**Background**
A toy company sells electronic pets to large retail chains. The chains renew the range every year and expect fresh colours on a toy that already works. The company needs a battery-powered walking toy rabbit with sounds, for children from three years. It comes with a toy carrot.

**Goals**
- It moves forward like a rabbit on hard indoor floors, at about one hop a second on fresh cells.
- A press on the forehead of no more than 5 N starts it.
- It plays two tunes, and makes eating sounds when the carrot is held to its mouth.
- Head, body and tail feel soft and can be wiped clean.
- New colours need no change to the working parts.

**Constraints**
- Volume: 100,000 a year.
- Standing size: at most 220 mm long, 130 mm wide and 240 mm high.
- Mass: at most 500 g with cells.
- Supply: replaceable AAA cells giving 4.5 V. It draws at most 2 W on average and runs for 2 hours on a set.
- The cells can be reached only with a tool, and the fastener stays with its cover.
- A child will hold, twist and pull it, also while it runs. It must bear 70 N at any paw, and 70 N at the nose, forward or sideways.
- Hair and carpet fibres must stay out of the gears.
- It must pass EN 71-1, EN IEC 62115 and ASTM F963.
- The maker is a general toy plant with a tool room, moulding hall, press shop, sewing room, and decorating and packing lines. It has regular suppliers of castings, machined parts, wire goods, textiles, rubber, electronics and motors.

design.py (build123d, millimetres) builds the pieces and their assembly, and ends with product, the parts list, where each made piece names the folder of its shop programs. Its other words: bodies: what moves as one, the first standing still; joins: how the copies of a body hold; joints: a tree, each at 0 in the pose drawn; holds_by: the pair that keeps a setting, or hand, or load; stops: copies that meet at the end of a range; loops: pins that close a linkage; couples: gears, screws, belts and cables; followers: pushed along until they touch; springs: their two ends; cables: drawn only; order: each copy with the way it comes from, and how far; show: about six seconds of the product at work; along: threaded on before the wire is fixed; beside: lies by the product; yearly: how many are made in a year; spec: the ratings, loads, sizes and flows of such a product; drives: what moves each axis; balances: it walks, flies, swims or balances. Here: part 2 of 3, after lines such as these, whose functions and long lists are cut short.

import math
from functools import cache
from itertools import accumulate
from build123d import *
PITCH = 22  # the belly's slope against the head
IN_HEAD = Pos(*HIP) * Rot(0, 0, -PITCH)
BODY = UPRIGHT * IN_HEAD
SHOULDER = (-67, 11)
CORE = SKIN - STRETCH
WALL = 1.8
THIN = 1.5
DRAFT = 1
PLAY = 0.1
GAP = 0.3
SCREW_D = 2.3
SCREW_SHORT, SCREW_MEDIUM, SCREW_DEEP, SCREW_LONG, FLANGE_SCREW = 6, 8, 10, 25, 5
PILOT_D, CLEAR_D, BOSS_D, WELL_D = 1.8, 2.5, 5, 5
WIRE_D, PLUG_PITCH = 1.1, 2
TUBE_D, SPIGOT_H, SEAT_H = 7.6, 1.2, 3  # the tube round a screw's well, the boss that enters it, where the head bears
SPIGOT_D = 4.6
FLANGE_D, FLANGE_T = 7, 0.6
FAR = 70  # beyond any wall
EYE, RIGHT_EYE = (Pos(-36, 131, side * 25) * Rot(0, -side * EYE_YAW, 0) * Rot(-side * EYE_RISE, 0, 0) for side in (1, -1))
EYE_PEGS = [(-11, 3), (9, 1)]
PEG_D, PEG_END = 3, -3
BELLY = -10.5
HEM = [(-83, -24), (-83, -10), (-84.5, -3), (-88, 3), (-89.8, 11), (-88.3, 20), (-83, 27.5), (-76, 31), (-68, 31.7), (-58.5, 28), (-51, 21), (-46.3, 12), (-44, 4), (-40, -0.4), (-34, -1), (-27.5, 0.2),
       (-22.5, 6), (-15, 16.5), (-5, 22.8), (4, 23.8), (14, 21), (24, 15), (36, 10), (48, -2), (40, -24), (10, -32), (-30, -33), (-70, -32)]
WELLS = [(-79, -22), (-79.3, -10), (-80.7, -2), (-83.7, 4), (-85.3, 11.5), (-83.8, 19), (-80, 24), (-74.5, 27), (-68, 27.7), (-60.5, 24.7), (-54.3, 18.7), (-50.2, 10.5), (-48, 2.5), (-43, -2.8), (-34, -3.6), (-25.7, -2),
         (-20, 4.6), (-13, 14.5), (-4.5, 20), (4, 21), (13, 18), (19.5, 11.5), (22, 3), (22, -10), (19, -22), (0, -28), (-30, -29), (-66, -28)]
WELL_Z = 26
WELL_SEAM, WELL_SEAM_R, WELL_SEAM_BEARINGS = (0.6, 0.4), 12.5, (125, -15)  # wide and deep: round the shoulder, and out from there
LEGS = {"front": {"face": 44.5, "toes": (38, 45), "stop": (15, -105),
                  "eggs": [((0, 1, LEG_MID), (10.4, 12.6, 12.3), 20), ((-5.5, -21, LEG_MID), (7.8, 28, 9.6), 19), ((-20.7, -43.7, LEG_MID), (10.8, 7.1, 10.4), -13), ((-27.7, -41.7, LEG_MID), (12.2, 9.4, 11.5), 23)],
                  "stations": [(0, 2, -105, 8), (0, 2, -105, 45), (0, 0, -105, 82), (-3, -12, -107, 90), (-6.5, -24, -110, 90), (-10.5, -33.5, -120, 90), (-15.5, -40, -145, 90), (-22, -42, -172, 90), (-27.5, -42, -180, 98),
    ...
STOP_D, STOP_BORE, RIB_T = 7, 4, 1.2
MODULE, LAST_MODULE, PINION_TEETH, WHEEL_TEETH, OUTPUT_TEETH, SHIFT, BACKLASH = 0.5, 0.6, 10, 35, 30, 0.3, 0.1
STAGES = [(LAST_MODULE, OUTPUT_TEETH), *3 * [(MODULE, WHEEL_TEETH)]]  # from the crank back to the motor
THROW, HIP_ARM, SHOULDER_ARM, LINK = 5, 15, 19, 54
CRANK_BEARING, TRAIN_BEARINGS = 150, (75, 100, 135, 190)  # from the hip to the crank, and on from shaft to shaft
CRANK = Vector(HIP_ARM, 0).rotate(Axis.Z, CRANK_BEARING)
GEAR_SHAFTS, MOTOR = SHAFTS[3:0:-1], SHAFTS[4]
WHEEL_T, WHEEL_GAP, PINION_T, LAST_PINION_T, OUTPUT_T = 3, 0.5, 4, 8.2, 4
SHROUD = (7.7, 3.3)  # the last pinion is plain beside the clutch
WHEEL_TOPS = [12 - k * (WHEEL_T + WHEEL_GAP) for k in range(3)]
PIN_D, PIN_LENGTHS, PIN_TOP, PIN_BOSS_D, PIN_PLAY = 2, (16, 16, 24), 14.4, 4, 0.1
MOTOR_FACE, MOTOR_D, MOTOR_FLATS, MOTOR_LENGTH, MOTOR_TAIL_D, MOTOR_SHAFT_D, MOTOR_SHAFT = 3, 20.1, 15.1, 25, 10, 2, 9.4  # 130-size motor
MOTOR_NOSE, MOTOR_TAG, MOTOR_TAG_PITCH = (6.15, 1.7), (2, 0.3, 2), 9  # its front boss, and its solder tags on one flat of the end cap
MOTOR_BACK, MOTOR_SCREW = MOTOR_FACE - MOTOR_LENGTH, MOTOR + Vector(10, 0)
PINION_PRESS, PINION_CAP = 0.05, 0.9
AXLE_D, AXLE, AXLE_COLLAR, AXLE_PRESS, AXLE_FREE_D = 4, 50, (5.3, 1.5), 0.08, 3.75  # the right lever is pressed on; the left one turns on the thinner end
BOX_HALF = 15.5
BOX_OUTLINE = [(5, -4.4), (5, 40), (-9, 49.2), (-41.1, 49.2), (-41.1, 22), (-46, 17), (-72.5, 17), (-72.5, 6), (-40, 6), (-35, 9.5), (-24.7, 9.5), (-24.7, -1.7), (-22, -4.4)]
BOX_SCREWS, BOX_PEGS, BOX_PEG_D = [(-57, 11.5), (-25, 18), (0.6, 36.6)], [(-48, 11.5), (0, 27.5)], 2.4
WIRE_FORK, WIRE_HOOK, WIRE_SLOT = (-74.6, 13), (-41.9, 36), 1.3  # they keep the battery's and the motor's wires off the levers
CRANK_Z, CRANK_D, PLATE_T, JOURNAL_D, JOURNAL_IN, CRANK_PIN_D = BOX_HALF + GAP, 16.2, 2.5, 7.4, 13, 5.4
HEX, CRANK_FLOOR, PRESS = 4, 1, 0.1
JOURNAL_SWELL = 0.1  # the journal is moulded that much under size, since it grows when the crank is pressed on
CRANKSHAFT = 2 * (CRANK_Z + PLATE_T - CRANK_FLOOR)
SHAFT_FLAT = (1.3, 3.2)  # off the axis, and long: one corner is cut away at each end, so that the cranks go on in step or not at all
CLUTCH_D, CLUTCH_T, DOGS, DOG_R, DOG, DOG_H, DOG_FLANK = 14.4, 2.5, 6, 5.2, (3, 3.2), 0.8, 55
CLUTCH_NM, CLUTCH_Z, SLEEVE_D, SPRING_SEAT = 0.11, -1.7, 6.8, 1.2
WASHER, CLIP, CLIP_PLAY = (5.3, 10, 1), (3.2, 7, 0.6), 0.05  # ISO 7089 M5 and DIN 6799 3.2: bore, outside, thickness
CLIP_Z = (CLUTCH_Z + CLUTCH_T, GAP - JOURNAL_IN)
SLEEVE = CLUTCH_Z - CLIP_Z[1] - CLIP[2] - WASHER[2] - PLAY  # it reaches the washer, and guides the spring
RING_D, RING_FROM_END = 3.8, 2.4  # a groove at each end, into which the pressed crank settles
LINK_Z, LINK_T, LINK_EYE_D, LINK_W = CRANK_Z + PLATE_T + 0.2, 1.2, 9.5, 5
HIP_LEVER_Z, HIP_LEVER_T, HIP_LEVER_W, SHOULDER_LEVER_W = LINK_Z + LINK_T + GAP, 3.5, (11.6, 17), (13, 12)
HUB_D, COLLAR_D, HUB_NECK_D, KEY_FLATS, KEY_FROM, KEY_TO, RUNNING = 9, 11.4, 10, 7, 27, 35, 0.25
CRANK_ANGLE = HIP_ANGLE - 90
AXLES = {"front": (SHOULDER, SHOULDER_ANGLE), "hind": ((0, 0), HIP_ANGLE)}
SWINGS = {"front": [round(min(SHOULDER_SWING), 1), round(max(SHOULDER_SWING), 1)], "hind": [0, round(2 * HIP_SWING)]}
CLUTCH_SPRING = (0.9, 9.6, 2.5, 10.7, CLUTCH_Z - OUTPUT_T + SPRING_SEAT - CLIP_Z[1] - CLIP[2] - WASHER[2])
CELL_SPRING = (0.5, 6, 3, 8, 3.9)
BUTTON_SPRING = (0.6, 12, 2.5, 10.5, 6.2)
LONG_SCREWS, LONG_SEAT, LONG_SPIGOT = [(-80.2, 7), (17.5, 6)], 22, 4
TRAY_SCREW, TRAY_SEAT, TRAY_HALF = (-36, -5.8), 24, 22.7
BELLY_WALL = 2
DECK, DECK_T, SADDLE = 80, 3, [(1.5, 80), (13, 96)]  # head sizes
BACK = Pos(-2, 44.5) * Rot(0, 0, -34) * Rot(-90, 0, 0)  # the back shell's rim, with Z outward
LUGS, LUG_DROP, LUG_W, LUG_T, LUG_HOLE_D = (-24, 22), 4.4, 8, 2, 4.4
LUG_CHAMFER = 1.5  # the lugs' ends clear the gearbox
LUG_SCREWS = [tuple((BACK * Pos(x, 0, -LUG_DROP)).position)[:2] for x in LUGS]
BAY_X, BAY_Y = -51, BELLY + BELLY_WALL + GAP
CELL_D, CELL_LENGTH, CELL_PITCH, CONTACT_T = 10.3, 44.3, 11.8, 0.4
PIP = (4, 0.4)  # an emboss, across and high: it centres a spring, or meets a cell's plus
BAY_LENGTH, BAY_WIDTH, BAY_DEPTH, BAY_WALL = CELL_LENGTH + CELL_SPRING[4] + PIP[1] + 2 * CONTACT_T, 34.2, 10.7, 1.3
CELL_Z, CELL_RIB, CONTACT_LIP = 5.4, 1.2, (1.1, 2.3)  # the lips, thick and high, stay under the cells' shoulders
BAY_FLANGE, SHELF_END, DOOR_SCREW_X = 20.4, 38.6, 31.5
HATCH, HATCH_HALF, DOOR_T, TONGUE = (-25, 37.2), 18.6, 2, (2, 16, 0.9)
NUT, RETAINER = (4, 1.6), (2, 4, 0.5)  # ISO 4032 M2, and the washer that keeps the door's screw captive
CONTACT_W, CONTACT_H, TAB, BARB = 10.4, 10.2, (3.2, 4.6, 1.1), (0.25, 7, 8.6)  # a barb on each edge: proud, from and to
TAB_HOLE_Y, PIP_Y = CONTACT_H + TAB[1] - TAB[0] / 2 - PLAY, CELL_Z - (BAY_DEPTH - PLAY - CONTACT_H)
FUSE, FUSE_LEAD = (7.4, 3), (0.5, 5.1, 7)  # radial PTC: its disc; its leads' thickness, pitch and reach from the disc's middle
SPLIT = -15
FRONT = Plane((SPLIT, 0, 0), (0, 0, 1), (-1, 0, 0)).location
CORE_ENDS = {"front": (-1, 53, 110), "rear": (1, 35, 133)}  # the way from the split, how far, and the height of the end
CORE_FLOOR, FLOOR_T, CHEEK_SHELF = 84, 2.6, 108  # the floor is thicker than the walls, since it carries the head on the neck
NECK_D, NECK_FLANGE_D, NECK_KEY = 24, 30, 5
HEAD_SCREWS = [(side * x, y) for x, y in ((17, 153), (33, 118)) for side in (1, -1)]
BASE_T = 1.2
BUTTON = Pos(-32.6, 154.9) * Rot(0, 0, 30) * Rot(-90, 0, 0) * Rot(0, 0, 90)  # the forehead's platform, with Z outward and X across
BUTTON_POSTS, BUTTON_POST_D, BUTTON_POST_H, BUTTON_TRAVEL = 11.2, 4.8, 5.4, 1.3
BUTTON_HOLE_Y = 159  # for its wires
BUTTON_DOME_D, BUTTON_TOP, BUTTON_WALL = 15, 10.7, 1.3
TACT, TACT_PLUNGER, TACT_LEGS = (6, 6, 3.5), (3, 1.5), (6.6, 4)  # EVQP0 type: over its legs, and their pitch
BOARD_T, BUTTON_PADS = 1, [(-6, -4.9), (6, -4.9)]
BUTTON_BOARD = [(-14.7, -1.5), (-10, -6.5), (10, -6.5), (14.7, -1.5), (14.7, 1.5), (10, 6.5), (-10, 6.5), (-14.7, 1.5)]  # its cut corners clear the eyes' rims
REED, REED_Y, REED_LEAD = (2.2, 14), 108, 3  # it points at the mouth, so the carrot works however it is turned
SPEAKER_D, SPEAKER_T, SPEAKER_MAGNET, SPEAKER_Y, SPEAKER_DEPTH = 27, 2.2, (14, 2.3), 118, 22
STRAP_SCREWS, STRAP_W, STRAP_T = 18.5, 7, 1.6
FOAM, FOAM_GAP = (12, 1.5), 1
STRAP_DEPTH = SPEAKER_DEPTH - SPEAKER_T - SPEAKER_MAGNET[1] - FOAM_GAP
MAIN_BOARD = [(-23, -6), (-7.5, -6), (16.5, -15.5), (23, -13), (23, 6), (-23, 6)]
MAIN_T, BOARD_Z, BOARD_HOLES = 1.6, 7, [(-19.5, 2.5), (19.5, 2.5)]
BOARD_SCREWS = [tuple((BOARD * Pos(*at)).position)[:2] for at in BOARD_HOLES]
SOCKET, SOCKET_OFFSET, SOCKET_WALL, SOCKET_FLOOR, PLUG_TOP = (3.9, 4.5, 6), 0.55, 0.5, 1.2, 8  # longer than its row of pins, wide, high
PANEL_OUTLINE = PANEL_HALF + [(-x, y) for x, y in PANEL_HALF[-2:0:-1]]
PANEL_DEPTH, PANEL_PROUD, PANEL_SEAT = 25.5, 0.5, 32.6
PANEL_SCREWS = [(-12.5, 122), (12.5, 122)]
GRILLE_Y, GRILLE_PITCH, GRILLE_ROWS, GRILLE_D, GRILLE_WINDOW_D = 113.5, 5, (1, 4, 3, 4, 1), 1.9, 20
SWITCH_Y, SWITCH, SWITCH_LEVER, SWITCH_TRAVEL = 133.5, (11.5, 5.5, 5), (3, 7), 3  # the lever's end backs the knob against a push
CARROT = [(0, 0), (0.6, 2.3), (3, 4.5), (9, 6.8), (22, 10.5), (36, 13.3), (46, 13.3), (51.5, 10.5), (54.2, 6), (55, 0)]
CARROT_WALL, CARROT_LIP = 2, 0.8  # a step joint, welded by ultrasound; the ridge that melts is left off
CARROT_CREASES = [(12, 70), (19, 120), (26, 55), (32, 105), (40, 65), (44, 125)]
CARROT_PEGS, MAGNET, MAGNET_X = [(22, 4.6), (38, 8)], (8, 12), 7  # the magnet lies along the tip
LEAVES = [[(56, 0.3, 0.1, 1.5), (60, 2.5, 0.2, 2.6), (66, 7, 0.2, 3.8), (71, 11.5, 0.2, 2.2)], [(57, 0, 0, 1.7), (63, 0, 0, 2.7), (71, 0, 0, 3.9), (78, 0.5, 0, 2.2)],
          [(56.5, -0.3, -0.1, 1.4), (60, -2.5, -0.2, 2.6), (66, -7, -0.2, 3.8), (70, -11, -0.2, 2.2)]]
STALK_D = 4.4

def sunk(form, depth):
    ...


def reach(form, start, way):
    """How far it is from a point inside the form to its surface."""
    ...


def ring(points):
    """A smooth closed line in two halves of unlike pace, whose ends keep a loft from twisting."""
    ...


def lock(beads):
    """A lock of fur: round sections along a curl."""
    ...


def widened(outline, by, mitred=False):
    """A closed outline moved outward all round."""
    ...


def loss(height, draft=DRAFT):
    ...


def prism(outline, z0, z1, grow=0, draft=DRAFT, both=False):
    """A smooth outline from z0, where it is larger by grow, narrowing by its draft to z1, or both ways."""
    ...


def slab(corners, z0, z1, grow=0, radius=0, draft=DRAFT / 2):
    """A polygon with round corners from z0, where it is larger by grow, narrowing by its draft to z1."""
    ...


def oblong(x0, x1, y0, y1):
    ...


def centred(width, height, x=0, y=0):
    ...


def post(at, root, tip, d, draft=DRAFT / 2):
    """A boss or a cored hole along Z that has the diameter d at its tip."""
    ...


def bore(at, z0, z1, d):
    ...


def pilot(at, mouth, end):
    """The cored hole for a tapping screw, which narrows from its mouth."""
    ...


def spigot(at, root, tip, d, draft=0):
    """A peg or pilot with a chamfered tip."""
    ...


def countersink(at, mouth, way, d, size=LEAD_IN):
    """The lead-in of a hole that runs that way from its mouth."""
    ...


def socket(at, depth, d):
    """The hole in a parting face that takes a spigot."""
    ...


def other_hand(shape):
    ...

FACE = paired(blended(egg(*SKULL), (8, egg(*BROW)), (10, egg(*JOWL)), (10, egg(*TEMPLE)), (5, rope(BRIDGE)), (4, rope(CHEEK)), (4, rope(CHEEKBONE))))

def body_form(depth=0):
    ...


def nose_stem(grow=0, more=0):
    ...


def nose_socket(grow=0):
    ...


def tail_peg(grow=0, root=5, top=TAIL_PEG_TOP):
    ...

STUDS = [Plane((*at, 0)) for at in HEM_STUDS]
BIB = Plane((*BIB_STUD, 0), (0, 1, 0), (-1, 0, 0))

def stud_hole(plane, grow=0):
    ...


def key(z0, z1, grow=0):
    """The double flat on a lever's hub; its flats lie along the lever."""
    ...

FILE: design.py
# ---------------------------------------------------------------- body shell

def trims(depth=0):
    """What the leg wells, the belly and the deck under the head take off the body, that much deeper."""
    sink = depth * BELLY_WALL / WALL
    saddle = [(-90, DECK), *SADDLE, (SADDLE[1][0], 140), (-90, 140)]
    return [prism(WELLS, FAR, WELL_Z - depth, depth + loss(FAR - WELL_Z, DRAFT * 0.7), DRAFT * 0.7),
            slab(oblong(-120, 60, -60, BELLY), FAR, -FAR, sink + loss(FAR, DRAFT * 0.7), draft=DRAFT * 0.7),
            slab(saddle, FAR, -FAR, depth + loss(FAR, DRAFT * 0.7), draft=DRAFT * 0.7).moved(IN_HEAD.inverse())]


def back_opening():
    return slab(oblong(-60, 60, 0, 50), FAR, -FAR, loss(FAR, DRAFT * 0.6), draft=DRAFT * 0.6).moved(BACK * Rot(90, 0, 0))


def chassis_room(depth=WALL):
    """The hollow of the body, with the pockets that take the battery tray, its screw bosses and the hip lever's hub."""
    (x, y), more = TRAY_SCREW, WALL - depth
    wells, belly, deck = trims(depth)
    pockets = [slab(oblong(BAY_X - BAY_LENGTH / 2 - 2.2 - more, BAY_X + SHELF_END + 0.6 + more, BELLY, 4.5), -2, BAY_FLANGE + GAP + more),
               slab(oblong(x - 3.2 - more, x + 3.2 + more, BELLY - 1, y + 3.4), -3, TRAY_HALF + 0.5), post((0, 0), 0, WELL_Z - depth - PLAY / 2, HIP_LEVER_W[0] + 1)]
    return body_form(CORE + depth).cut(wells, deck).fuse(*pockets).cut(belly)


@cache
def chassis_outside():
    with BuildPart() as outside:
        add(body_form())
        add(prism(HEM, -2, 50, 0, DRAFT * 0.7), mode=Mode.INTERSECT)
        add(body_form(CORE))
        split(bisect_by=Plane.XY)
        add(trims(), mode=Mode.SUBTRACT)
    return outside.part


def chassis_posts(left):
    posts = [post(at, FAR, 0, TUBE_D) if left else post(at, FAR, 0, BOSS_D + 0.4) for at in LONG_SCREWS]
    posts += [post(at, FAR, LUG_T / 2, TUBE_D if left else BOSS_D + 0.4) for at in LUG_SCREWS]
    posts += [] if left else [post(at, FAR, BOARD_Z, BOSS_D + 0.2) for at in BOARD_SCREWS]
    posts += [slab(oblong(SPLIT - 20, SADDLE[0][0], DECK - DECK_T, DECK + 1), FAR, 0, loss(FAR, DRAFT * 0.7), draft=DRAFT * 0.7).moved(IN_HEAD.inverse())]  # thickens the deck round the neck
    return posts + [slab(centred(TUBE_D, TUBE_D + 2, TRAY_SCREW[0], TRAY_SCREW[1] - 1), FAR, TRAY_HALF)] + [post(at, FAR, BOX_HALF + PLAY / 2, BOX_PEG_D + 1.4) for at in BOX_PEGS]


def chassis_wells(left, grow=0):
    """What is cored from outside: wells for the screw heads on the left, the backs of the bosses on the right."""
    if left:
        wells = [(at, LONG_SEAT, WELL_D) for at in LONG_SCREWS] + [(at, LUG_T / 2 + WALL, WELL_D) for at in LUG_SCREWS]
    else:
        wells = [(at, SCREW_MEDIUM + 1.5, 2.8) for at in LONG_SCREWS + LUG_SCREWS] + [(at, BOARD_Z + SCREW_MEDIUM + 1, 2.8) for at in BOARD_SCREWS]
    return [post(at, FAR, floor - grow, d + 2 * grow) for at, floor, d in [*wells, (TRAY_SCREW, TRAY_SEAT, WELL_D)]]


def neck_hole():
    hole = bore((0, 0), -6, 6, NECK_D + 2 * PLAY).fuse(slab(centred(NECK_D + 4.4, NECK_KEY + 2 * PLAY), -6, 6, draft=0))
    return hole.moved(IN_HEAD.inverse() * Pos(SPLIT, DECK) * Rot(-90, 0, 0))


def stop_slot(name):
    """The way of a leg's stop peg."""
    (radius, bearing), (first, last) = LEGS[name]["stop"], SWINGS[name]
    with BuildSketch(Plane.XY.offset(WELL_Z - 2 * WALL - 1)) as slot:
        SlotArc(Edge.make_three_point_arc(*(Vector(AXLES[name][0]) + Vector(radius, 0).rotate(Axis.Z, bearing + PITCH + swing) for swing in (first, (first + last) / 2, last))), STOP_D + 1.5 * RUNNING)
    return Solid.extrude(slot.sketch.face(), (0, 0, 2 * WALL + 2))


def well_seams():
    wide, deep = WELL_SEAM
    with BuildSketch(Plane((*SHOULDER, WELL_Z - deep))) as seams:
        Circle(WELL_SEAM_R + wide / 2)
        for bearing in WELL_SEAM_BEARINGS:
            with Locations(Rot(0, 0, bearing) * Pos(WELL_SEAM_R, 0)):
                Rectangle(7, wide)
        Circle(WELL_SEAM_R - wide / 2, mode=Mode.SUBTRACT)
    return Solid.extrude(seams.sketch.face(), (0, 0, deep + PLAY))


@cache
def chassis_half(left):
    front, rear = (BAY_X + x for x in HATCH)
    with BuildPart() as half:
        add(chassis_outside())
        add(chassis_room().cut(*chassis_posts(left)), mode=Mode.SUBTRACT)
        add(back_opening(), mode=Mode.SUBTRACT)
        add([neck_hole(), slab(oblong(front, rear, BELLY - 2, BAY_Y + 1), -1, HATCH_HALF, PLAY)], mode=Mode.SUBTRACT)
        add(slab(oblong(front - TONGUE[0] - GAP, front + 1, BAY_Y - TONGUE[2] - PLAY, BAY_Y + 1), -1, TONGUE[1] / 2 + GAP), mode=Mode.SUBTRACT)
        add([spigot(at, BOX_HALF + 1, BOX_HALF - 2, BOX_PEG_D) for at in BOX_PEGS])
        add(chassis_wells(left), mode=Mode.SUBTRACT)
        holes = [bore(at, WELL_Z - WALL - 1, WELL_Z + 1, HUB_NECK_D + GAP) for at in ((0, 0), SHOULDER)] + [bore(TRAY_SCREW, BAY_FLANGE, WELL_Z + 1, CLEAR_D)]
        holes += [*map(stop_slot, LEGS), well_seams(), *map(stud_hole, [BIB, *STUDS])]
        if left:
            holes += [post(at, -1, LONG_SEAT + 1, CLEAR_D) for at in LONG_SCREWS] + [bore(at, -1, WELL_Z, CLEAR_D) for at in LUG_SCREWS]
            add([hole for at in LONG_SCREWS for hole in socket(at, LONG_SPIGOT, SPIGOT_D + GAP)], mode=Mode.SUBTRACT)
        else:
            # Two spigots find the left half; two more carry the back shell by its lugs.
            add([spigot(at, 1, -LONG_SPIGOT, SPIGOT_D, DRAFT / 2) for at in LONG_SCREWS] + [spigot(at, LUG_T, 2 * PLAY - LUG_T / 2, LUG_HOLE_D - 2 * PLAY) for at in LUG_SCREWS])
            holes += [pilot(at, mouth, SCREW_MEDIUM) for places, mouth in ((LONG_SCREWS, -LONG_SPIGOT), (LUG_SCREWS, -LUG_T / 2)) for at in places]
            holes += [pilot(at, BOARD_Z, BOARD_Z + SCREW_MEDIUM - 0.5) for at in BOARD_SCREWS]
        add(holes, mode=Mode.SUBTRACT)
    return half.part


def make_left_chassis():
    return chassis_half(True)


def make_right_chassis():
    return mirror(chassis_half(False), Plane.XY)


def back_room(depth):
    return body_form(CORE + depth).moved(BACK.inverse()).fuse(tail_peg(-depth, 2))


def make_back_shell():
    with BuildPart() as shell:
        add(body_form(CORE).moved(BACK.inverse()))
        add(tail_peg())
        split(bisect_by=Plane.XY)
        lugs = [slab(centred(LUG_W, LUG_T, x), 40, -LUG_DROP - 3.6, loss(40 + LUG_DROP, DRAFT / 2) - PLAY / 2) for x in LUGS]
        lugs = [lug.chamfer(LUG_CHAMFER, None, lug.edges().group_by(Axis.Z)[0].filter_by(Axis.Y)) for lug in lugs]
        add(back_room(WALL), mode=Mode.SUBTRACT)
        add([lug.intersect(back_room(WALL / 2)).solids()[0] for lug in lugs])
        add([bore((x, -LUG_DROP), -3, 3, LUG_HOLE_D).rotate(Axis.X, 90) for x in LUGS], mode=Mode.SUBTRACT)
    return shell.part


# ---------------------------------------------------------------- battery bay

TRAY_SCREW_AT = (TRAY_SCREW[0] - BAY_X, TRAY_SCREW[1] - BAY_Y)
TERMINALS = [(1, CELL_PITCH), (-1, -CELL_PITCH)]  # end and place across: plus, minus


def bay(grow=0, z0=0):
    return slab(centred(BAY_LENGTH, BAY_WIDTH), z0, BAY_DEPTH + grow, grow + loss(BAY_DEPTH - z0, DRAFT / 2), grow)


def make_battery_tray():
    end, (screw_x, screw_z) = BAY_LENGTH / 2, TRAY_SCREW_AT
    lip = end - CONTACT_T - PLAY / 2
    with BuildPart() as tray:
        add(bay(BAY_WALL))
        with BuildSketch():
            with Locations(((SHELF_END - end - BAY_WALL - GAP) / 2, 0)):
                RectangleRounded(SHELF_END + end + BAY_WALL + GAP, 2 * BAY_FLANGE, 2)
        extrude(amount=BAY_WALL)
        add(slab(centred(BOSS_D, 2 * TRAY_HALF, screw_x), 0, screw_z + 2.3, draft=DRAFT / 2))
        add(bay(), mode=Mode.SUBTRACT)
        for side in (1, -1):
            # At one end the rib holds the bridge; at the other it parts bridge and terminal.
            add(slab(oblong(*sorted((-side * (lip - PLAY), side * (end + 0.5))), side * CELL_PITCH / 2 - CELL_RIB / 2, side * CELL_PITCH / 2 + CELL_RIB / 2), BAY_DEPTH, 2))
            for way in (1, -1):
                add([slab(centred(CONTACT_LIP[0], width, way * (lip - CONTACT_LIP[0] / 2), side * y), BAY_DEPTH, BAY_DEPTH - CONTACT_LIP[1]) for y, width in ((CELL_PITCH / 2, 3), (BAY_WIDTH / 2, 2))])
        add([slab(centred(1.1, TAB[0] + 0.6, way * (end - 0.55), y), BAY_DEPTH - 1, BAY_DEPTH + 2, draft=0) for way, y in TERMINALS], mode=Mode.SUBTRACT)
        with BuildSketch(Plane.XY.offset(BAY_WALL)):
            with Locations((DOOR_SCREW_X, 0)):
                Circle(3.5)
                RegularPolygon(NUT[0] / 2 + PLAY / 4, 6, major_radius=False, mode=Mode.SUBTRACT)
        extrude(amount=NUT[1] + 0.6)  # the gearbox closes the pocket
        add([bore((DOOR_SCREW_X, 0), -1, 3, 2.3), bore((DOOR_SCREW_X, 0), -1, RETAINER[2], RETAINER[1] + 0.6)], mode=Mode.SUBTRACT)
        add([bore((screw_x, screw_z), side * (BAY_WIDTH / 2 - PLAY), side * WELL_Z, PILOT_D).rotate(Axis.X, 90) for side in (1, -1)], mode=Mode.SUBTRACT)
    return tray.part


def make_battery_door():
    front, rear = HATCH[0] + PLAY, HATCH[1] - TONGUE[0] - GAP
    with BuildPart() as door:
        with BuildSketch():
            with Locations(((front + rear) / 2, 0)):
                RectangleRounded(rear - front, 2 * (HATCH_HALF - 0.2), 1.5)
        extrude(amount=-DOOR_T, taper=DRAFT)
        with BuildSketch():
            with Locations((front, 0)):
                RectangleRounded(2 * TONGUE[0], TONGUE[1], 1)
        extrude(amount=-TONGUE[2])
        with BuildSketch(Plane.XY.offset(-DOOR_T)):
            with Locations((18, 0)), GridLocations(2.6, 0, 4, 1):
                SlotOverall(14, 1.2, rotation=90)
        extrude(amount=0.5, mode=Mode.SUBTRACT)
        with Locations(Plane((DOOR_SCREW_X, 0, -DOOR_T), z_dir=(0, 0, -1))):
            CounterSinkHole(1.1, 2.25, counter_sink_angle=90)
    return door.part


def contact_outline(width, tab):
    """A contact plate's corners, with their radii. Its barbs bite into the tray; a terminal has a solder tab."""
    half, neck, top = width / 2, TAB[0] / 2, CONTACT_H + TAB[1]
    side = [(half, 0, 0.8), (half, BARB[1] - GAP, 0), (half + BARB[0], BARB[1], 0), (half + BARB[0], BARB[1] + 0.6, 0), (half, BARB[2], 0), (half, CONTACT_H, 0.8)]
    side += [(neck, CONTACT_H, 0.3), (neck, top, 0.8)] if tab else []
    return side + [(-x, y, radius) for x, y, radius in reversed(side)]


def contact_pips(width):
    return [(x, PIP_Y) for x in sorted({(width - CONTACT_W) / 2, (CONTACT_W - width) / 2})]


def contact(width, tab):
    corners = contact_outline(width, tab)
    with BuildPart() as plate:
        with BuildSketch() as blank:
            Polygon(*(corner[:2] for corner in corners), align=None)
            for x, y, radius in corners:
                if radius:
                    fillet(blank.vertices().sort_by_distance((x, y))[0], radius)
            if tab:
                with Locations((0, TAB_HOLE_Y)):
                    Circle(TAB[2] / 2, mode=Mode.SUBTRACT)
        extrude(amount=CONTACT_T)
        add([post(at, CONTACT_T, CONTACT_T + PIP[1], PIP[0], 45) for at in contact_pips(width)])
        add([post(at, 0, PIP[1], PIP[0], 45) for at in contact_pips(width)], mode=Mode.SUBTRACT)
    return plate.part


def make_bridge_contact():
    return contact(CONTACT_W + CELL_PITCH, False)


def make_terminal_contact():
    return contact(CONTACT_W, True)

def coil(wire, outer, coils, free, fitted):
    with BuildPart() as spring:
        with BuildSketch():
            Circle(outer / 2)
            Circle(outer / 2 - wire, mode=Mode.SUBTRACT)
        extrude(amount=fitted)
    return spring.part


def make_cell_spring():
    return coil(*CELL_SPRING)


def make_clutch_spring():
    return coil(*CLUTCH_SPRING)


def make_button_spring():
    return coil(*BUTTON_SPRING)


# ---------------------------------------------------------------- drive

def toothed(module, teeth):
    """An involute outline with a tooth on +X; pinions are shifted out, wheels in."""
    shift, pressure = SHIFT if teeth == PINION_TEETH else -SHIFT, math.radians(20)
    pitch = module * teeth / 2
    base, root, tip = pitch * math.cos(pressure), pitch + module * (shift - 1.25), pitch + module * (shift + 1)
    involute = lambda r: math.tan(a := math.acos(min(base / r, 1))) - a
    half = lambda r: (module * (math.pi / 2 + 2 * shift * math.tan(pressure)) - BACKLASH / 2) / (2 * pitch) + involute(pitch) - involute(r)
    radii, edges = [root + (tip - root) * k / 5 for k in range(6)], []
    at = lambda r, angle: Vector(r * math.cos(angle), r * math.sin(angle))
    for k in range(teeth):
        middle, step = 2 * math.pi * k / teeth, 2 * math.pi / teeth
        up, down = ([at(r, middle + way * half(r)) for r in radii] for way in (-1, 1))
        edges += [Edge.make_spline(up), Edge.make_three_point_arc(up[-1], at(tip, middle), down[-1]), Edge.make_spline(down[::-1]),
                  Edge.make_three_point_arc(down[0], at(root, middle + step / 2), at(root, middle + step - half(root)))]
    return Face(Wire(edges))


def compound_gear(module, pinion_t, shroud=None):
    with BuildPart() as gear:
        extrude(toothed(MODULE, WHEEL_TEETH), WHEEL_T, dir=(0, 0, -1))
        extrude(toothed(module, PINION_TEETH).moved(Pos(0, 0, -WHEEL_T)), pinion_t, dir=(0, 0, -1))
        if shroud:
            add(post((0, 0), -WHEEL_T, -WHEEL_T - shroud[1], shroud[0], DRAFT))
        Hole((PIN_D + PIN_PLAY) / 2)
        add(countersink((0, 0), -WHEEL_T - pinion_t, 1, PIN_D + PIN_PLAY, GAP), mode=Mode.SUBTRACT)
    return gear.part


def make_compound_gear():
    return compound_gear(MODULE, PINION_T)


def make_last_compound_gear():
    return compound_gear(LAST_MODULE, LAST_PINION_T, SHROUD)


def make_motor_pinion():
    """It is pressed on until its closed end meets the shaft's; gated in the middle of that end, it has no weld line."""
    length = MOTOR_FACE + MOTOR_SHAFT + PINION_CAP - (WHEEL_TOPS[0] - WHEEL_T - GAP)
    with BuildPart() as pinion:
        extrude(toothed(MODULE, PINION_TEETH), length, dir=(0, 0, -1))
        add([bore((0, 0), -length, -PINION_CAP, MOTOR_SHAFT_D - PINION_PRESS), countersink((0, 0), -length, 1, MOTOR_SHAFT_D - PINION_PRESS, GAP)], mode=Mode.SUBTRACT)
    return pinion.part


def dogs(grow=0):
    """The clutch's teeth, whose sloping flanks ride out of the gear when a leg is forced."""
    return [slab(centred(*DOG, DOG_R), 0, DOG_H + grow, grow, draft=DOG_FLANK).rotate(Axis.Z, 360 * k / DOGS) for k in range(DOGS)]


def make_output_gear():
    with BuildPart() as gear:
        extrude(toothed(LAST_MODULE, OUTPUT_TEETH), OUTPUT_T, dir=(0, 0, 1))
        add([*dogs(PLAY / 2), post((0, 0), OUTPUT_T, OUTPUT_T - SPRING_SEAT, CLUTCH_SPRING[1] + 0.6)], mode=Mode.SUBTRACT)
        Hole((SLEEVE_D + PLAY) / 2)
    return gear.part


def make_clutch_hub():
    seat = OUTPUT_T + DOG_H
    with BuildPart() as hub:
        with BuildSketch():
            Circle(CLUTCH_D / 2)
        extrude(amount=-CLUTCH_T, taper=DRAFT)
        add([*dogs(), bore((0, 0), 0, seat, SLEEVE_D), spigot((0, 0), seat, SLEEVE, SLEEVE_D - 2 * PLAY, DRAFT)])
        with BuildSketch():
            RegularPolygon((HEX + PLAY / 2) / 2, 6, major_radius=False)
        extrude(amount=CLUTCH_T, both=True, mode=Mode.SUBTRACT)
        with BuildSketch(Plane.XY.offset(CLUTCH_T)):
            RegularPolygon((HEX + PLAY / 2) / 2, 6, major_radius=False)
        extrude(amount=SLEEVE, taper=-DRAFT / 2, mode=Mode.SUBTRACT)
    return hub.part


# The crankshaft's grooves: where each starts, and its diameter
GROOVE_W, SHAFT_CHAMFER = CLIP[2] + CLIP_PLAY, 0.6
GROOVES = [(CRANKSHAFT / 2 - RING_FROM_END, RING_D), (CLIP_Z[0], CLIP[0]), (CLIP_Z[1] - CLIP_PLAY, CLIP[0]), (RING_FROM_END - GROOVE_W - CRANKSHAFT / 2, RING_D)]


def make_crankshaft():
    corner, end = HEX / math.sqrt(3), CRANKSHAFT / 2
    with BuildPart() as shaft:
        with BuildSketch():
            RegularPolygon(corner, 6)
        extrude(amount=end, both=True)
        with BuildSketch(Plane.XZ):
            for way in (1, -1):
                Polygon(*[(corner - SHAFT_CHAMFER, way * end), (corner + 1, way * (end - SHAFT_CHAMFER - 1)), (corner + 1, way * end)][::way], align=None)
            for z, d in GROOVES:
                with Locations((d / 2, z)):
                    Rectangle(2, GROOVE_W, align=Align.MIN)
        revolve(mode=Mode.SUBTRACT)
        with Locations((SHAFT_FLAT[0], 0, end), (SHAFT_FLAT[0], 0, -end)):
            Box(HEX, HEX, 2 * SHAFT_FLAT[1], align=(Align.MIN, Align.CENTER, Align.CENTER), mode=Mode.SUBTRACT)
    return shaft.part


def make_crank():
    with BuildPart() as crank:
        with BuildSketch():
            Circle(CRANK_D / 2)
        extrude(amount=PLATE_T, taper=DRAFT)
        add(post((0, 0), 0, JOURNAL_IN - CRANK_Z, JOURNAL_D - JOURNAL_SWELL, 0))
        top = HIP_LEVER_Z + HIP_LEVER_T + PLAY - CRANK_Z
        add(post((THROW, 0), PLATE_T, top, CRANK_PIN_D - PLAY))
        chamfer(crank.edges().group_by(Axis.Z)[-1] + crank.edges().group_by(Axis.Z)[0], GAP)
        add(post((THROW, 0), top, THIN, 2), mode=Mode.SUBTRACT)
        # The socket's floor stops the press, and its flat takes the shaft one way only.
        floor = PLATE_T - CRANK_FLOOR
        with BuildSketch(Plane.XY.offset(floor)):
            RegularPolygon((HEX - PRESS) / 2, 6, major_radius=False)
        extrude(amount=-2 * PLATE_T, mode=Mode.SUBTRACT)
        with Locations((SHAFT_FLAT[0], 0, floor)):
            Box(1.2, HEX, SHAFT_FLAT[1] - GAP, align=(Align.MIN, Align.CENTER, Align.MAX))
    return crank.part


def make_link():
    with BuildPart() as link:
        with BuildSketch() as outline:
            with Locations((LINK / 2, 0)):
                Rectangle(LINK, LINK_W)
            with Locations((0, 0), (LINK, 0)):
                Circle(LINK_EYE_D / 2)
            fillet(outline.vertices().filter_by(lambda v: abs(abs(v.Y) - LINK_W / 2) < 0.01), 4)
        extrude(amount=LINK_T)
        with Locations((0, 0), (LINK, 0)):
            Hole((CRANK_PIN_D + RUNNING) / 2)
    return link.part


def lever_arm(length, widths):
    """Two round ends and their tangents."""
    root, tip = (width / 2 for width in widths)
    flank = Vector(0, 1).rotate(Axis.Z, -math.degrees(math.asin((root - tip) / length)))
    (x0, y0, _), (x1, y1, _) = flank * root, flank * tip + Vector(length, 0)
    with BuildSketch() as arm:
        with BuildLine():
            ThreePointArc((x0, y0), (-root, 0), (x0, -y0))
            Line((x0, -y0), (x1, -y1))
            ThreePointArc((x1, -y1), (length + tip, 0), (x1, y1))
            Line((x1, y1), (x0, y0))
        make_face()
    return arm.sketch


def lever_hub(waist):
    """A lever's hub, widest at the arm: it runs on the axle and in the chassis wall, and ends in the leg's key."""
    collar = WELL_Z - WALL - GAP
    with BuildPart() as hub:
        add([post((0, 0), waist, end, d - 2 * loss(end - waist, DRAFT / 2)) for end, d in ((CRANK_Z, HUB_D), (collar, COLLAR_D)) if end != waist])
        add([post((0, 0), collar, KEY_FROM, HUB_NECK_D + 0.05), key(KEY_FROM, KEY_TO)])
        add(post((0, 0), 0, KEY_TO, HUB_NECK_D - 1, 30), mode=Mode.INTERSECT)
    return hub.part


def lever_bores():
    d, seat = AXLE_D - AXLE_PRESS, AXLE / 2 - 5
    return [post((0, 0), CRANK_Z - 1, seat, d), bore((0, 0), seat, AXLE / 2, d), countersink((0, 0), CRANK_Z, 1, d), post((0, 0), KEY_TO, AXLE / 2, PILOT_D - PLAY)]


def make_hip_lever():
    end = HIP_ARM + THROW + GAP
    with BuildPart() as lever:
        with BuildSketch(Plane.XY.offset(HIP_LEVER_Z)):
            add(lever_arm(end, HIP_LEVER_W))
            SlotCenterPoint((HIP_ARM, 0), (end, 0), CRANK_PIN_D + RUNNING - PLAY, mode=Mode.SUBTRACT)
        extrude(amount=HIP_LEVER_T, taper=DRAFT / 2)
        add(lever_hub(HIP_LEVER_Z))
        add(lever_bores(), mode=Mode.SUBTRACT)
    return lever.part


def make_shoulder_lever():
    pin, top = (SHOULDER_ARM, 0), LINK_Z + LINK_T + 0.2
    with BuildPart() as lever:
        with BuildSketch(Plane.XY.offset(CRANK_Z)):
            add(lever_arm(SHOULDER_ARM, SHOULDER_LEVER_W))
        extrude(amount=PLATE_T, taper=DRAFT)
        add([lever_hub(CRANK_Z), bore(pin, CRANK_Z, top, CRANK_PIN_D), post(pin, CRANK_Z, top - FLANGE_SCREW - 0.6, BOSS_D)])
        add([*lever_bores(), bore(pin, 0, FAR, PILOT_D)], mode=Mode.SUBTRACT)
    return lever.part


def axle_profile():
    """From the right end to the left. The collar lies inside the gearbox's right wall, and the pressed lever outside it."""
    r, free, end, collar, under = AXLE_D / 2, AXLE_FREE_D / 2, AXLE / 2, AXLE_COLLAR[0] / 2, 2 * THIN + 2 * PLAY - BOX_HALF
    over = under + AXLE_COLLAR[1]
    return [(0, -end), (r - GAP, -end), (r, GAP - end), (r, under), (collar - GAP, under), (collar, under + GAP), (collar, over - GAP), (collar - GAP, over), (r, over),
            (r, BOX_HALF), (free, CRANK_Z), (free, end - 2 * GAP), (free - GAP, end - GAP), (0, end - GAP)]


def make_axle():
    return turned(*axle_profile())


def motor_pocket(grow=PLAY, z0=1 - MOTOR_BACK, z1=-MOTOR_FACE, draft=DRAFT / 2):
    """The motor goes in from outside the right half, until its face meets the plate that its front boss enters."""
    flats = slab(centred(MOTOR_FLATS, 30, MOTOR.X, MOTOR.Y), z0, z1, grow + loss(z1 - z0, draft), draft=draft)
    return post(MOTOR, z0, z1, MOTOR_D + 2 * grow, draft).intersect(flats).solids()[0]


def motor_tower(grow=0):
    return slab(centred(MOTOR_FLATS + 3.2, MOTOR_D + 3.8, MOTOR.X, MOTOR.Y), BOX_HALF - THIN, -MOTOR_FACE - THIN - grow, grow, 1 + grow)


def gearbox_tub(depth=0, z0=0):
    return slab(BOX_OUTLINE, z0, BOX_HALF - depth, -depth, 2.2 - depth / 2)


def wire_slot(grow=0):
    return slab(centred(WIRE_SLOT, 4, *WIRE_FORK), -1, 5 + grow, grow)


def wire_guides():
    (x, y), (hook_x, hook_y) = WIRE_FORK, WIRE_HOOK
    fork = slab(oblong(x - 2, x + 3, y - 0.8, y + 0.8), 0, 7).cut(wire_slot())
    outer, inner, low = hook_x - WIRE_SLOT / 2 - 1.3, hook_x - WIRE_SLOT / 2, hook_y - WIRE_SLOT
    return [fork, slab([(outer, low - 1.3), (hook_x + 1.5, low - 1.3), (hook_x + 1.5, low), (inner, low), (inner, low + 5), (outer, low + 5)], 0, 12)]


def gearbox_half(left):
    floor, tube = BOX_HALF - THIN, TUBE_D - 0.6
    with BuildPart() as half:
        add(gearbox_tub())
        add(gearbox_tub(THIN), mode=Mode.SUBTRACT)
        add([post(at, floor, floor - THIN, d) for at, d in (((0, 0), 7.8), (SHOULDER, 9.4))] + [post(CRANK, floor, JOURNAL_IN + GAP, JOURNAL_D + 3)])
        add([post(at, floor, 0, tube if left else BOSS_D + 0.2) for at in BOX_SCREWS])
        if left:
            # Each boss stands a little away from the wheel that it passes.
            add([post(at + (at - last).normalized() * GAP, floor, top + 0.15, PIN_BOSS_D) for at, last, top in zip(GEAR_SHAFTS, [MOTOR, *GEAR_SHAFTS], WHEEL_TOPS)])
            add(slab(centred(tube + 0.4, 9.4, *BOX_SCREWS[0]), floor, 0))
            add(other_hand(motor_tower(1.5 * PLAY)), mode=Mode.SUBTRACT)
            holes = [post(at, 0, PIN_TOP + PLAY, PIN_D + 0.02) for at in GEAR_SHAFTS] + [countersink(at, top + 0.15, 1, PIN_D + 0.02) for at, top in zip(GEAR_SHAFTS, WHEEL_TOPS)]
            holes += [bore(at, -1, FAR, CLEAR_D) for at in BOX_SCREWS] + [countersink(at, floor - THIN, 1, AXLE_D + PLAY) for at in ((0, 0), SHOULDER)]
            add([*(post(at, FAR, SEAT_H, WELL_D - 0.2) for at in BOX_SCREWS), *(hole for at in BOX_SCREWS for hole in socket(at, SPIGOT_H, SPIGOT_D + PLAY))], mode=Mode.SUBTRACT)
        else:
            add(motor_tower())
            add([slab(centred(3, 3.4, at[0] + web, at[1]), floor, end) for at, web, end in ((tuple(GEAR_SHAFTS[0]), -1.5, -MOTOR_FACE - THIN), (BOX_SCREWS[2], 2.2, 0))])
            ends = [top - WHEEL_T - length - 0.15 for top, length in zip(WHEEL_TOPS, (PINION_T, PINION_T, LAST_PINION_T))]
            add([post(at, floor, -end, PIN_BOSS_D) for at, end in zip(GEAR_SHAFTS, ends)] + [spigot(at, 1, -SPIGOT_H, SPIGOT_D) for at in BOX_SCREWS])
            add(wire_guides())
            add(motor_pocket(2 * PLAY, BOX_HALF, BOX_HALF - 0.8, 30), mode=Mode.SUBTRACT)
            add(post(MOTOR_SCREW, floor, -MOTOR_BACK, BOSS_D))
            add(motor_pocket(), mode=Mode.SUBTRACT)
            holes = [post(at, -10, length - PIN_TOP, PIN_D + 0.02) for at, length in zip(GEAR_SHAFTS, PIN_LENGTHS)] + [pilot(at, -SPIGOT_H, SCREW_DEEP - 1) for at in BOX_SCREWS]
            holes += [countersink(at, -end, 1, PIN_D + 0.02) for at, end in zip(GEAR_SHAFTS, ends)]
            holes += [bore(MOTOR, 0, -10, MOTOR_NOSE[0] + PLAY / 2), countersink(MOTOR, -MOTOR_FACE, -1, MOTOR_NOSE[0] + PLAY / 2, GAP), post(MOTOR_SCREW, 1 - MOTOR_BACK, -MOTOR_BACK - FLANGE_SCREW - 0.8, PILOT_D - PLAY / 2)]
        holes += [bore(at, -1, FAR, AXLE_D + PLAY) for at in ((0, 0), SHOULDER)] + [hole for at in BOX_PEGS for hole in (bore(at, floor - 1, FAR, BOX_PEG_D + 2 * PLAY), countersink(at, BOX_HALF, -1, BOX_PEG_D + 2 * PLAY))]
        add([*holes, bore(CRANK, 0, FAR, JOURNAL_D + PLAY)], mode=Mode.SUBTRACT)
    return half.part


def make_left_gearbox():
    return gearbox_half(True)


def make_right_gearbox():
    return mirror(gearbox_half(False), Plane.XY)


# ---------------------------------------------------------------- head cores

def core_form(name, depth, spokes=48):
    """Half of the head, that deep under the skin, as sections that only shrink from the split on."""
    way, length, level = CORE_ENDS[name]
    form, length = sunk(FACE, CORE + depth), length - depth
    radii, sections, last = [FAR] * spokes, [], 0
    for k in range(15):
        z = length * math.sin(k / 14 * 1.25) / math.sin(1.25) - (depth > 0 and k == 0)
        rays = [Vector(0, -1).rotate(Axis.Z, 360 * i / spokes) for i in range(spokes)]
        radii = [min(r - loss(z - last, 3 * DRAFT), reach(form, (SPLIT + way * z, level, 0), (0, ray.Y, ray.X))) for r, ray in zip(radii, rays)]
        sections.append(ring([Vector(0, level, z) + ray * r for r, ray in zip(radii, rays)]))
        last = z
    return Solid.make_loft(sections)


def core_trims(name, depth):
    """The flats under the core and, in front, for the eyes and the button; behind, the pocket for the panel."""
    under = slab(oblong(-60, 60, 50, CORE_FLOOR), FAR, -FAR, depth * FLOOR_T / THIN + loss(FAR), draft=DRAFT)
    if name == "rear":
        return [under, prism(PANEL_OUTLINE, 50, PANEL_DEPTH - depth, depth + GAP + loss(50 - PANEL_DEPTH))]
    above = slab(oblong(-60, 60, CHEEK_SHELF, 200), FAR, -FAR, depth + loss(FAR), draft=DRAFT)
    seat = slab(centred(150, 150), -depth, 50, draft=0).moved(FRONT.inverse() * EYE).intersect(above).solids()[0]
    return [under, seat, seat.mirror(Plane.YZ), slab(centred(90, 90), -depth - BASE_T, 30, draft=0).moved(FRONT.inverse() * BUTTON)]


def core_body(name, depth):
    form = core_form(name, depth)
    for trim in core_trims(name, depth):
        form = form.cut(trim)
    return form


def neck_half():
    """Half of the neck, with a flange over the chassis deck, one under it, and a key between them against turning."""
    r, flange, top, under = NECK_D / 2, NECK_FLANGE_D / 2, DECK + PLAY / 2, DECK - DECK_T - GAP
    with BuildPart() as neck:
        with BuildSketch():
            Polygon((0, CORE_FLOOR + 1.2), (r, CORE_FLOOR + 1.2), (r, top + 2.2), (flange, top + 1.8), (flange, top + 0.15), (r, top), (r, under), (flange, under - 0.15), (flange, under - 2), (0, under - 2.8), align=None)
        revolve(axis=Axis.Y, revolution_arc=-180)
        add(slab(centred(NECK_KEY, DECK_T + 1.4, 0, DECK - DECK_T / 2), r - 1.5, r + 2, draft=0))
    return neck.part


def neck_bore(grow=0):
    return bore((0, 0), DECK - 10, CORE_FLOOR + 4, NECK_D - 2 * (WALL - grow)).rotate(Axis.X, -90)


def peg_window(at):
    """A window along the mould's pull that takes a slanted peg of the eye."""
    seat = Plane(FRONT.inverse() * EYE)
    middle, lean = seat.from_local_coords((*at, -THIN / 2)), Vector(seat.z_dir.X, seat.z_dir.Y)
    length = PEG_D * seat.z_dir.Z + THIN * lean.length + PLAY
    return slab(centred(length, PEG_D), -5, 5, 0, 0.4, 0).moved(Pos(middle) * Rot(0, 0, math.degrees(math.atan2(lean.Y, lean.X))))


def make_front_core():
    end, windows = CORE_ENDS["front"][1] - THIN, [peg_window(at) for at in EYE_PEGS]
    with BuildPart() as core:
        add(core_body("front", 0))
        add([neck_half(), nose_socket()])
        add(core_body("front", THIN).cut(*(post(at, FAR, -2, BOSS_D + 0.4) for at in HEAD_SCREWS)), mode=Mode.SUBTRACT)
        add([slab(centred(1.2, 3, side * (max(BUTTON_BOARD)[0] + 1), -2), -BASE_T - 0.5, 0, draft=0).moved(FRONT.inverse() * BUTTON) for side in (1, -1)])
        add(slab(centred(REED[0] + 2.4, REED[0], 0, REED_Y - REED[0] / 2), end + 0.5, end - REED_LEAD - REED[1]))
        add([bore((0, REED_Y), 0, end, REED[0] + PLAY), nose_stem(PLAY / 2, 6)], mode=Mode.SUBTRACT)
        add([spigot(at, 1, -SPIGOT_H, SPIGOT_D) for at in HEAD_SCREWS])
        add([neck_bore(), *(pilot(at, -SPIGOT_H, 11) for at in HEAD_SCREWS), bore((0, BUTTON_HOLE_Y), 0, FAR, 3.4), *windows, *(window.mirror(Plane.YZ) for window in windows)], mode=Mode.SUBTRACT)
    return core.part


def make_button_base():
    posts = [(x, 0) for x in (BUTTON_POSTS, -BUTTON_POSTS)]
    with BuildPart() as base:
        add(slab(BUTTON_BOARD, 0, -BASE_T, GAP, 1.5, 0))
        add([post(at, 0, BUTTON_POST_H, BUTTON_POST_D - PLAY) for at in posts])
        add([post(at, BUTTON_POST_H, -GAP, PILOT_D - PLAY / 2) for at in posts], mode=Mode.SUBTRACT)
    return base.part


def make_rear_core():
    floor = PANEL_DEPTH - THIN
    straps = [(x, SPEAKER_Y) for x in (STRAP_SCREWS, -STRAP_SCREWS)]
    inside = [*(post(at, FAR, -2, TUBE_D) for at in HEAD_SCREWS), *(post(at, FAR, STRAP_DEPTH, BOSS_D) for at in straps), post((0, SPEAKER_Y), FAR, SPEAKER_DEPTH - 2, SPEAKER_D + 2.6)]
    with BuildPart() as core:
        add(core_body("rear", 0))
        add(neck_half())
        add(core_body("rear", THIN).cut(*inside), mode=Mode.SUBTRACT)
        add([post(at, PANEL_DEPTH - 0.5, PANEL_SEAT - THIN, BOSS_D) for at in PANEL_SCREWS])
        with BuildSketch(Plane.XY.offset(PANEL_DEPTH)):
            with Locations((0, SWITCH_Y)):
                RectangleRounded(SWITCH[0] + 2.9, SWITCH[1] + 2.9, 1)
                Rectangle(SWITCH[0] + 2 * PLAY, SWITCH[1] + 2 * PLAY, mode=Mode.SUBTRACT)
        extrude(amount=2.5)
        add([neck_bore(), post((0, SPEAKER_Y), 10, SPEAKER_DEPTH, SPEAKER_D + 0.2), *(post(at, FAR, SEAT_H, WELL_D) for at in HEAD_SCREWS)], mode=Mode.SUBTRACT)
        add([post((0, SPEAKER_Y), 10, floor - GAP, SPEAKER_D - 3), slab(centred(8.6, 7, 0, SWITCH_Y - 2), 10, floor - PLAY), *(hole for at in HEAD_SCREWS for hole in socket(at, SPIGOT_H, SPIGOT_D + 2 * PLAY))], mode=Mode.SUBTRACT)
        holes = [post((0, GRILLE_Y + 2.5), 10, PANEL_DEPTH + 1, GRILLE_WINDOW_D), slab(centred(8, 2.4, 0, SWITCH_Y), floor - 1, PANEL_DEPTH + 1, draft=0)] + [bore(at, -1, FAR, CLEAR_D) for at in HEAD_SCREWS]
        add(holes + [pilot(at, STRAP_DEPTH, floor + 0.6) for at in straps] + [post(at, FAR, PANEL_SEAT - SCREW_MEDIUM - 0.6, PILOT_D - PLAY / 2) for at in PANEL_SCREWS], mode=Mode.SUBTRACT)
    return core.part


BUTTON_WING = BUTTON_POST_H - BUTTON_WALL


def make_forehead_button():
    posts, stop = [(x, 0) for x in (BUTTON_POSTS, -BUTTON_POSTS)], BOARD_T + BUTTON_TRAVEL
    with BuildPart() as button:
        with BuildSketch(Plane.XY.offset(BUTTON_WING)):
            SlotCenterPoint((0, 0), posts[0], BUTTON_POST_D + 2.8)
        extrude(amount=BUTTON_WALL)
        add(post((0, 0), BUTTON_WING, BUTTON_TOP, BUTTON_DOME_D, DRAFT))
        fillet(button.edges().group_by(Axis.Z)[-1], 5)
        add([post(at, BUTTON_WING, stop, BUTTON_POST_D + 2.3) for at in posts])
        add([post((0, 0), BUTTON_WING, BOARD_T + BUTTON_SPRING[4], BUTTON_SPRING[1] + 0.4), *(bore(at, 0, FAR, BUTTON_POST_D + RUNNING) for at in posts)], mode=Mode.SUBTRACT)
        add(post((0, 0), BOARD_T + BUTTON_SPRING[4], BOARD_T + TACT[2] + TACT_PLUNGER[1], 2.4))
    return button.part


def make_speaker_strap():
    with BuildPart() as strap:
        with BuildSketch() as outline:
            SlotCenterPoint((0, 0), (STRAP_SCREWS, 0), STRAP_W)
            Circle(SPEAKER_MAGNET[0] / 2 + 1.6)
            fillet(outline.vertices().filter_by(lambda v: abs(v.X) < 10 and abs(abs(v.Y) - STRAP_W / 2) < 0.01), 3)
        extrude(amount=-STRAP_T, taper=DRAFT)
        with BuildSketch():
            Circle(SPEAKER_MAGNET[0] / 2 + 1.4)
            Circle(SPEAKER_MAGNET[0] / 2 + 2 * PLAY, mode=Mode.SUBTRACT)
        extrude(amount=FOAM_GAP + 1.2, taper=DRAFT)
        with Locations((STRAP_SCREWS, 0), (-STRAP_SCREWS, 0)):
            Hole(CLEAR_D / 2)
    return strap.part


def board(outline, holes, d, thickness):
    with BuildPart() as bare:
        with BuildSketch() as card:
            Polygon(*outline, align=None)
            fillet(card.vertices(), 1.5)
            with Locations(*holes):
                Circle(d / 2, mode=Mode.SUBTRACT)
        extrude(amount=thickness)
    return bare.part


def make_main_board():
    return board(MAIN_BOARD, BOARD_HOLES, CLEAR_D, MAIN_T)


def make_button_board():
    return board(BUTTON_BOARD, [(BUTTON_POSTS, 0), (-BUTTON_POSTS, 0)], BUTTON_POST_D + PLAY, BOARD_T)


# ---------------------------------------------------------------- carrot

def carrot_line(depth=0):
    flanks = widened([(0.6, -2.3), *CARROT, (54.2, -6)], -depth)[2:-2]
    return Edge.make_spline([(CARROT[0][0] + depth, 0), *flanks, (CARROT[-1][0] - depth, 0)])


def carrot_form(depth):
    line = carrot_line(depth)
    return Solid.revolve(Face(Wire([line, Edge.make_line(line @ 1, line @ 0)])), 360, Axis.X).rotate(Axis.X, -90)


def carrot_step(side, depth, z0, z1):
    """The inner part of the wall along one flank, which stands up on one side and is sunk on the other."""
    flank = slab(oblong(0, CARROT[-1][0] - 2.5, *sorted((side * PLAY, side * 20))), z0, z1, draft=0)
    inner, outer = (Solid.extrude(Face(Wire([line, Edge.make_line(line @ 1, line @ 0)])).moved(Pos(0, 0, -2)), (0, 0, 4)) for line in (carrot_line(CARROT_WALL + 0.2 * (side < 0)), carrot_line(depth)))
    step = outer.cut(inner) if side > 0 else outer.cut(inner).mirror(Plane.XZ)
    return step.intersect(flank).solids()[0]


def make_carrot_half():
    radius = lambda at: carrot_line().intersect(Axis((at, 0, 0), (0, 1, 0))).vertices()[0].Y
    bosses = [post((x, side * y), 20, -20, d) for x, y in CARROT_PEGS for side, d in ((1, 3.6), (-1, 4.2))]
    with BuildPart() as half:
        add(carrot_form(0))
        split(bisect_by=Plane.XY)
        add(carrot_form(CARROT_WALL).cut(slab(centred(2.6, 40, MAGNET_X + MAGNET[1]), 20, -20), *bosses), mode=Mode.SUBTRACT)
        add([carrot_step(1, CARROT_WALL / 2 + PLAY / 2, PLAY, -CARROT_LIP), *(spigot(at, 1, -2.5, 2) for at in CARROT_PEGS)])
        add(carrot_step(-1, CARROT_WALL / 2, -1, CARROT_LIP + PLAY), mode=Mode.SUBTRACT)
        add([bore((0, 0), MAGNET_X, MAGNET_X + MAGNET[1] + PLAY, MAGNET[0] + PLAY).rotate(Axis.Y, 90), *(post((x, -y), -1, 6, 2) for x, y in CARROT_PEGS)], mode=Mode.SUBTRACT)
        add(bore((0, 0), CARROT[-1][0] - 5, FAR, STALK_D + PLAY).rotate(Axis.Y, 90), mode=Mode.SUBTRACT)
        for at, angle in CARROT_CREASES:
            crease = Solid.make_sphere(1).transform_geometry(Matrix([[0.8, 0, 0, 0], [0, 7, 0, 0], [0, 0, 1.2, 0]]))
            add(crease.moved(Rot(angle - 90, 0, 0) * Pos(at, 0, radius(at) + 0.6)), mode=Mode.SUBTRACT)
    return half.part


def make_carrot_leaves():
    inside = CARROT[-1][0] - CARROT_WALL - 0.7
    with BuildPart() as leaves:
        with BuildSketch():
            Polygon((inside - 1.4, 0), (inside - 1.4, 3.4), (inside, 3.5), (inside + PLAY, STALK_D / 2), (CARROT[-1][0] + 4, STALK_D / 2), (CARROT[-1][0] + 8, 0.8), (CARROT[-1][0] + 8, 0), align=None)
        revolve(axis=Axis.X)
        for leaf in LEAVES:
            add(lock(leaf))
    return leaves.part


# ---------------------------------------------------------------- bought parts

def pan_screw(length, d=SCREW_D, head=(4.4, 1.9), point=1.84, flange=False):
    with BuildPart() as screw:
        with BuildSketch(Plane.XZ):
            collar = [(FLANGE_D / 2, 0), (FLANGE_D / 2, FLANGE_T), (head[0] / 2, FLANGE_T)] if flange else [(head[0] / 2, 0)]
            Polygon((0, -length), (0.25, -length), (d / 2, point - length), (d / 2, 0), *collar, (head[0] / 2, 1.1), (1.45, head[1]), (0, head[1]), align=None)
        revolve()
        with BuildSketch(Plane.XY.offset(head[1])):
            Rectangle(2.4, 0.6)
            Rectangle(0.6, 2.4)
        extrude(amount=-1.1, mode=Mode.SUBTRACT)
    return screw.part


def turned(*profile):
    with BuildPart() as part:
        with BuildSketch(Plane.XZ):
            Polygon(*profile, align=None)
        revolve()
    return part.part


def make_door_screw():
    with BuildPart() as screw:
        add(turned((0, 0), (1.9, 0), (1.9, -0.3), (1, -1.2), (1, -4.8), (0.8, -5), (0, -5)))
        with BuildSketch():
            Rectangle(1.9, 0.5)
            Rectangle(0.5, 1.9)
        extrude(amount=-1, mode=Mode.SUBTRACT)
    return screw.part


def washer(inner, outer, thickness):
    return turned((inner / 2, 0), (outer / 2, 0), (outer / 2, thickness), (inner / 2, thickness))


def make_clip():
    with BuildPart() as clip:
        add(washer(*CLIP))
        Box(CLIP[1], 2.8, 2, align=(Align.MIN, Align.CENTER, Align.CENTER), mode=Mode.SUBTRACT)
    return clip.part


def make_nut():
    with BuildPart() as nut:
        with BuildSketch():
            RegularPolygon(NUT[0] / 2, 6, major_radius=False)
            Circle(1, mode=Mode.SUBTRACT)
        extrude(amount=NUT[1])
    return nut.part


MOTOR_TAGS = [(-(MOTOR_FLATS + MOTOR_TAG[0]) / 2, side * MOTOR_TAG_PITCH / 2, 2.5 - MOTOR_LENGTH) for side in (-1, 1)]


def make_motor():
    with BuildPart() as motor:
        with BuildSketch():
            Circle(MOTOR_D / 2)
            Rectangle(MOTOR_FLATS, MOTOR_D, mode=Mode.INTERSECT)
        extrude(amount=-MOTOR_LENGTH)
        add([bore((0, 0), 0, MOTOR_NOSE[1], MOTOR_NOSE[0]), bore((0, 0), -MOTOR_LENGTH, -MOTOR_LENGTH - 2.3, MOTOR_TAIL_D)])
        with Locations(*MOTOR_TAGS):
            Box(*MOTOR_TAG)
        add(bore((0, 0), 2, -MOTOR_LENGTH, MOTOR_SHAFT_D + PLAY), mode=Mode.SUBTRACT)
    return motor.part


def make_slide_switch():
    with BuildPart() as switch:
        Box(*SWITCH, align=(Align.CENTER, Align.CENTER, Align.MIN))
        with Locations((0, 0, SWITCH[2] - 1)):
            Box(SWITCH_LEVER[0] + SWITCH_TRAVEL, SWITCH_LEVER[0] + PLAY, 2, mode=Mode.SUBTRACT)
        with Locations((0, 0, -1.5)), GridLocations(3, 0, 3, 1):
            Box(0.5, 1.4, 3)
    return switch.part


def make_switch_lever():
    with BuildPart() as lever:
        Box(SWITCH_LEVER[0], SWITCH_LEVER[0], SWITCH_LEVER[1] + 2, align=(Align.CENTER, Align.CENTER, Align.MIN))
    return lever.part


def make_push_switch():
    with BuildPart() as switch:
        Box(*TACT, align=(Align.CENTER, Align.CENTER, Align.MIN))
        with GridLocations(0, TACT_LEGS[1], 1, 2):
            Box(TACT_LEGS[0], 0.7, 1, align=(Align.CENTER, Align.CENTER, Align.MIN))
        add(bore((0, 0), TACT[2], 1, TACT_PLUNGER[0] + PLAY), mode=Mode.SUBTRACT)
    return switch.part

def plug_body(poles, grow=0):
    """What enters a socket: a block with a key on one side."""
    length, width = (poles - 1) * PLUG_PITCH + SOCKET[0] - 2 * SOCKET_WALL, SOCKET[1] - 2 * SOCKET_WALL
    return [slab(centred(length, width, 0, -SOCKET_OFFSET), SOCKET_FLOOR, SOCKET[2], grow, draft=0),
            slab(centred(length - 3, 2 * SOCKET_WALL, 0, width / 2 - SOCKET_OFFSET), SOCKET_FLOOR + 1, SOCKET[2], draft=0)]


def make_socket(poles):
    with BuildPart() as header:
        add(slab(centred((poles - 1) * PLUG_PITCH + SOCKET[0], SOCKET[1], 0, -SOCKET_OFFSET), 0, SOCKET[2], draft=0))
        add(plug_body(poles), mode=Mode.SUBTRACT)
    return header.part


def make_plug(poles):
    with BuildPart() as plug:
        add(plug_body(poles, 0.02))
        add(slab(centred((poles - 1) * PLUG_PITCH + SOCKET[0], SOCKET[1], 0, -SOCKET_OFFSET), SOCKET[2], PLUG_TOP, draft=0))
    return plug.part


def make_fuse():
    thick, pitch, length = FUSE_LEAD
    with BuildPart() as fuse:
        Cylinder(FUSE[0] / 2, FUSE[1])
        fillet(fuse.edges().filter_by(GeomType.CIRCLE), 1)
        add([bore((0, side * pitch / 2), 0, length, thick).rotate(Axis.Y, 90) for side in (1, -1)])
    return fuse.part


def make_speaker():
    return turned((0, -0.8), (SPEAKER_D / 2 - 1.5, -0.3), (SPEAKER_D / 2 - 1.5, 0), (SPEAKER_D / 2, 0), (SPEAKER_D / 2, -SPEAKER_T), (SPEAKER_MAGNET[0] / 2, -SPEAKER_T),
                  (SPEAKER_MAGNET[0] / 2, -SPEAKER_T - SPEAKER_MAGNET[1]), (0, -SPEAKER_T - SPEAKER_MAGNET[1]))


def make_cell():
    return turned((0, 0), (4.75, 0), (CELL_D / 2, 0.5), (CELL_D / 2, 42.6), (4.75, 43.1), (1.85, 43.1), (1.85, CELL_LENGTH), (0, CELL_LENGTH))


def rod(d, length, edge=0.2):
    return turned((0, 0), (d / 2 - edge, 0), (d / 2, edge), (d / 2, length - edge), (d / 2 - edge, length), (0, length))


# ---------------------------------------------------------------- places

OVER = Rot(180, 0, 0)
SIDES = [Location(), OVER]  # left, right


def on_body(at, z=0, angle=0):
    return BODY * Pos(*tuple(at)[:2], z) * Rot(0, 0, angle)


def gear_angles():
    """How each shaft stands for its teeth to mesh, from the crank back to the motor."""
    angles = [CRANK_ANGLE]
    for bearing, (_, teeth) in zip(TRAIN_BEARINGS, STAGES):
        angles.append((bearing + 180 - (angles[-1] - bearing - 180 / teeth - 360) * teeth / PINION_TEETH) % 360)
    return angles
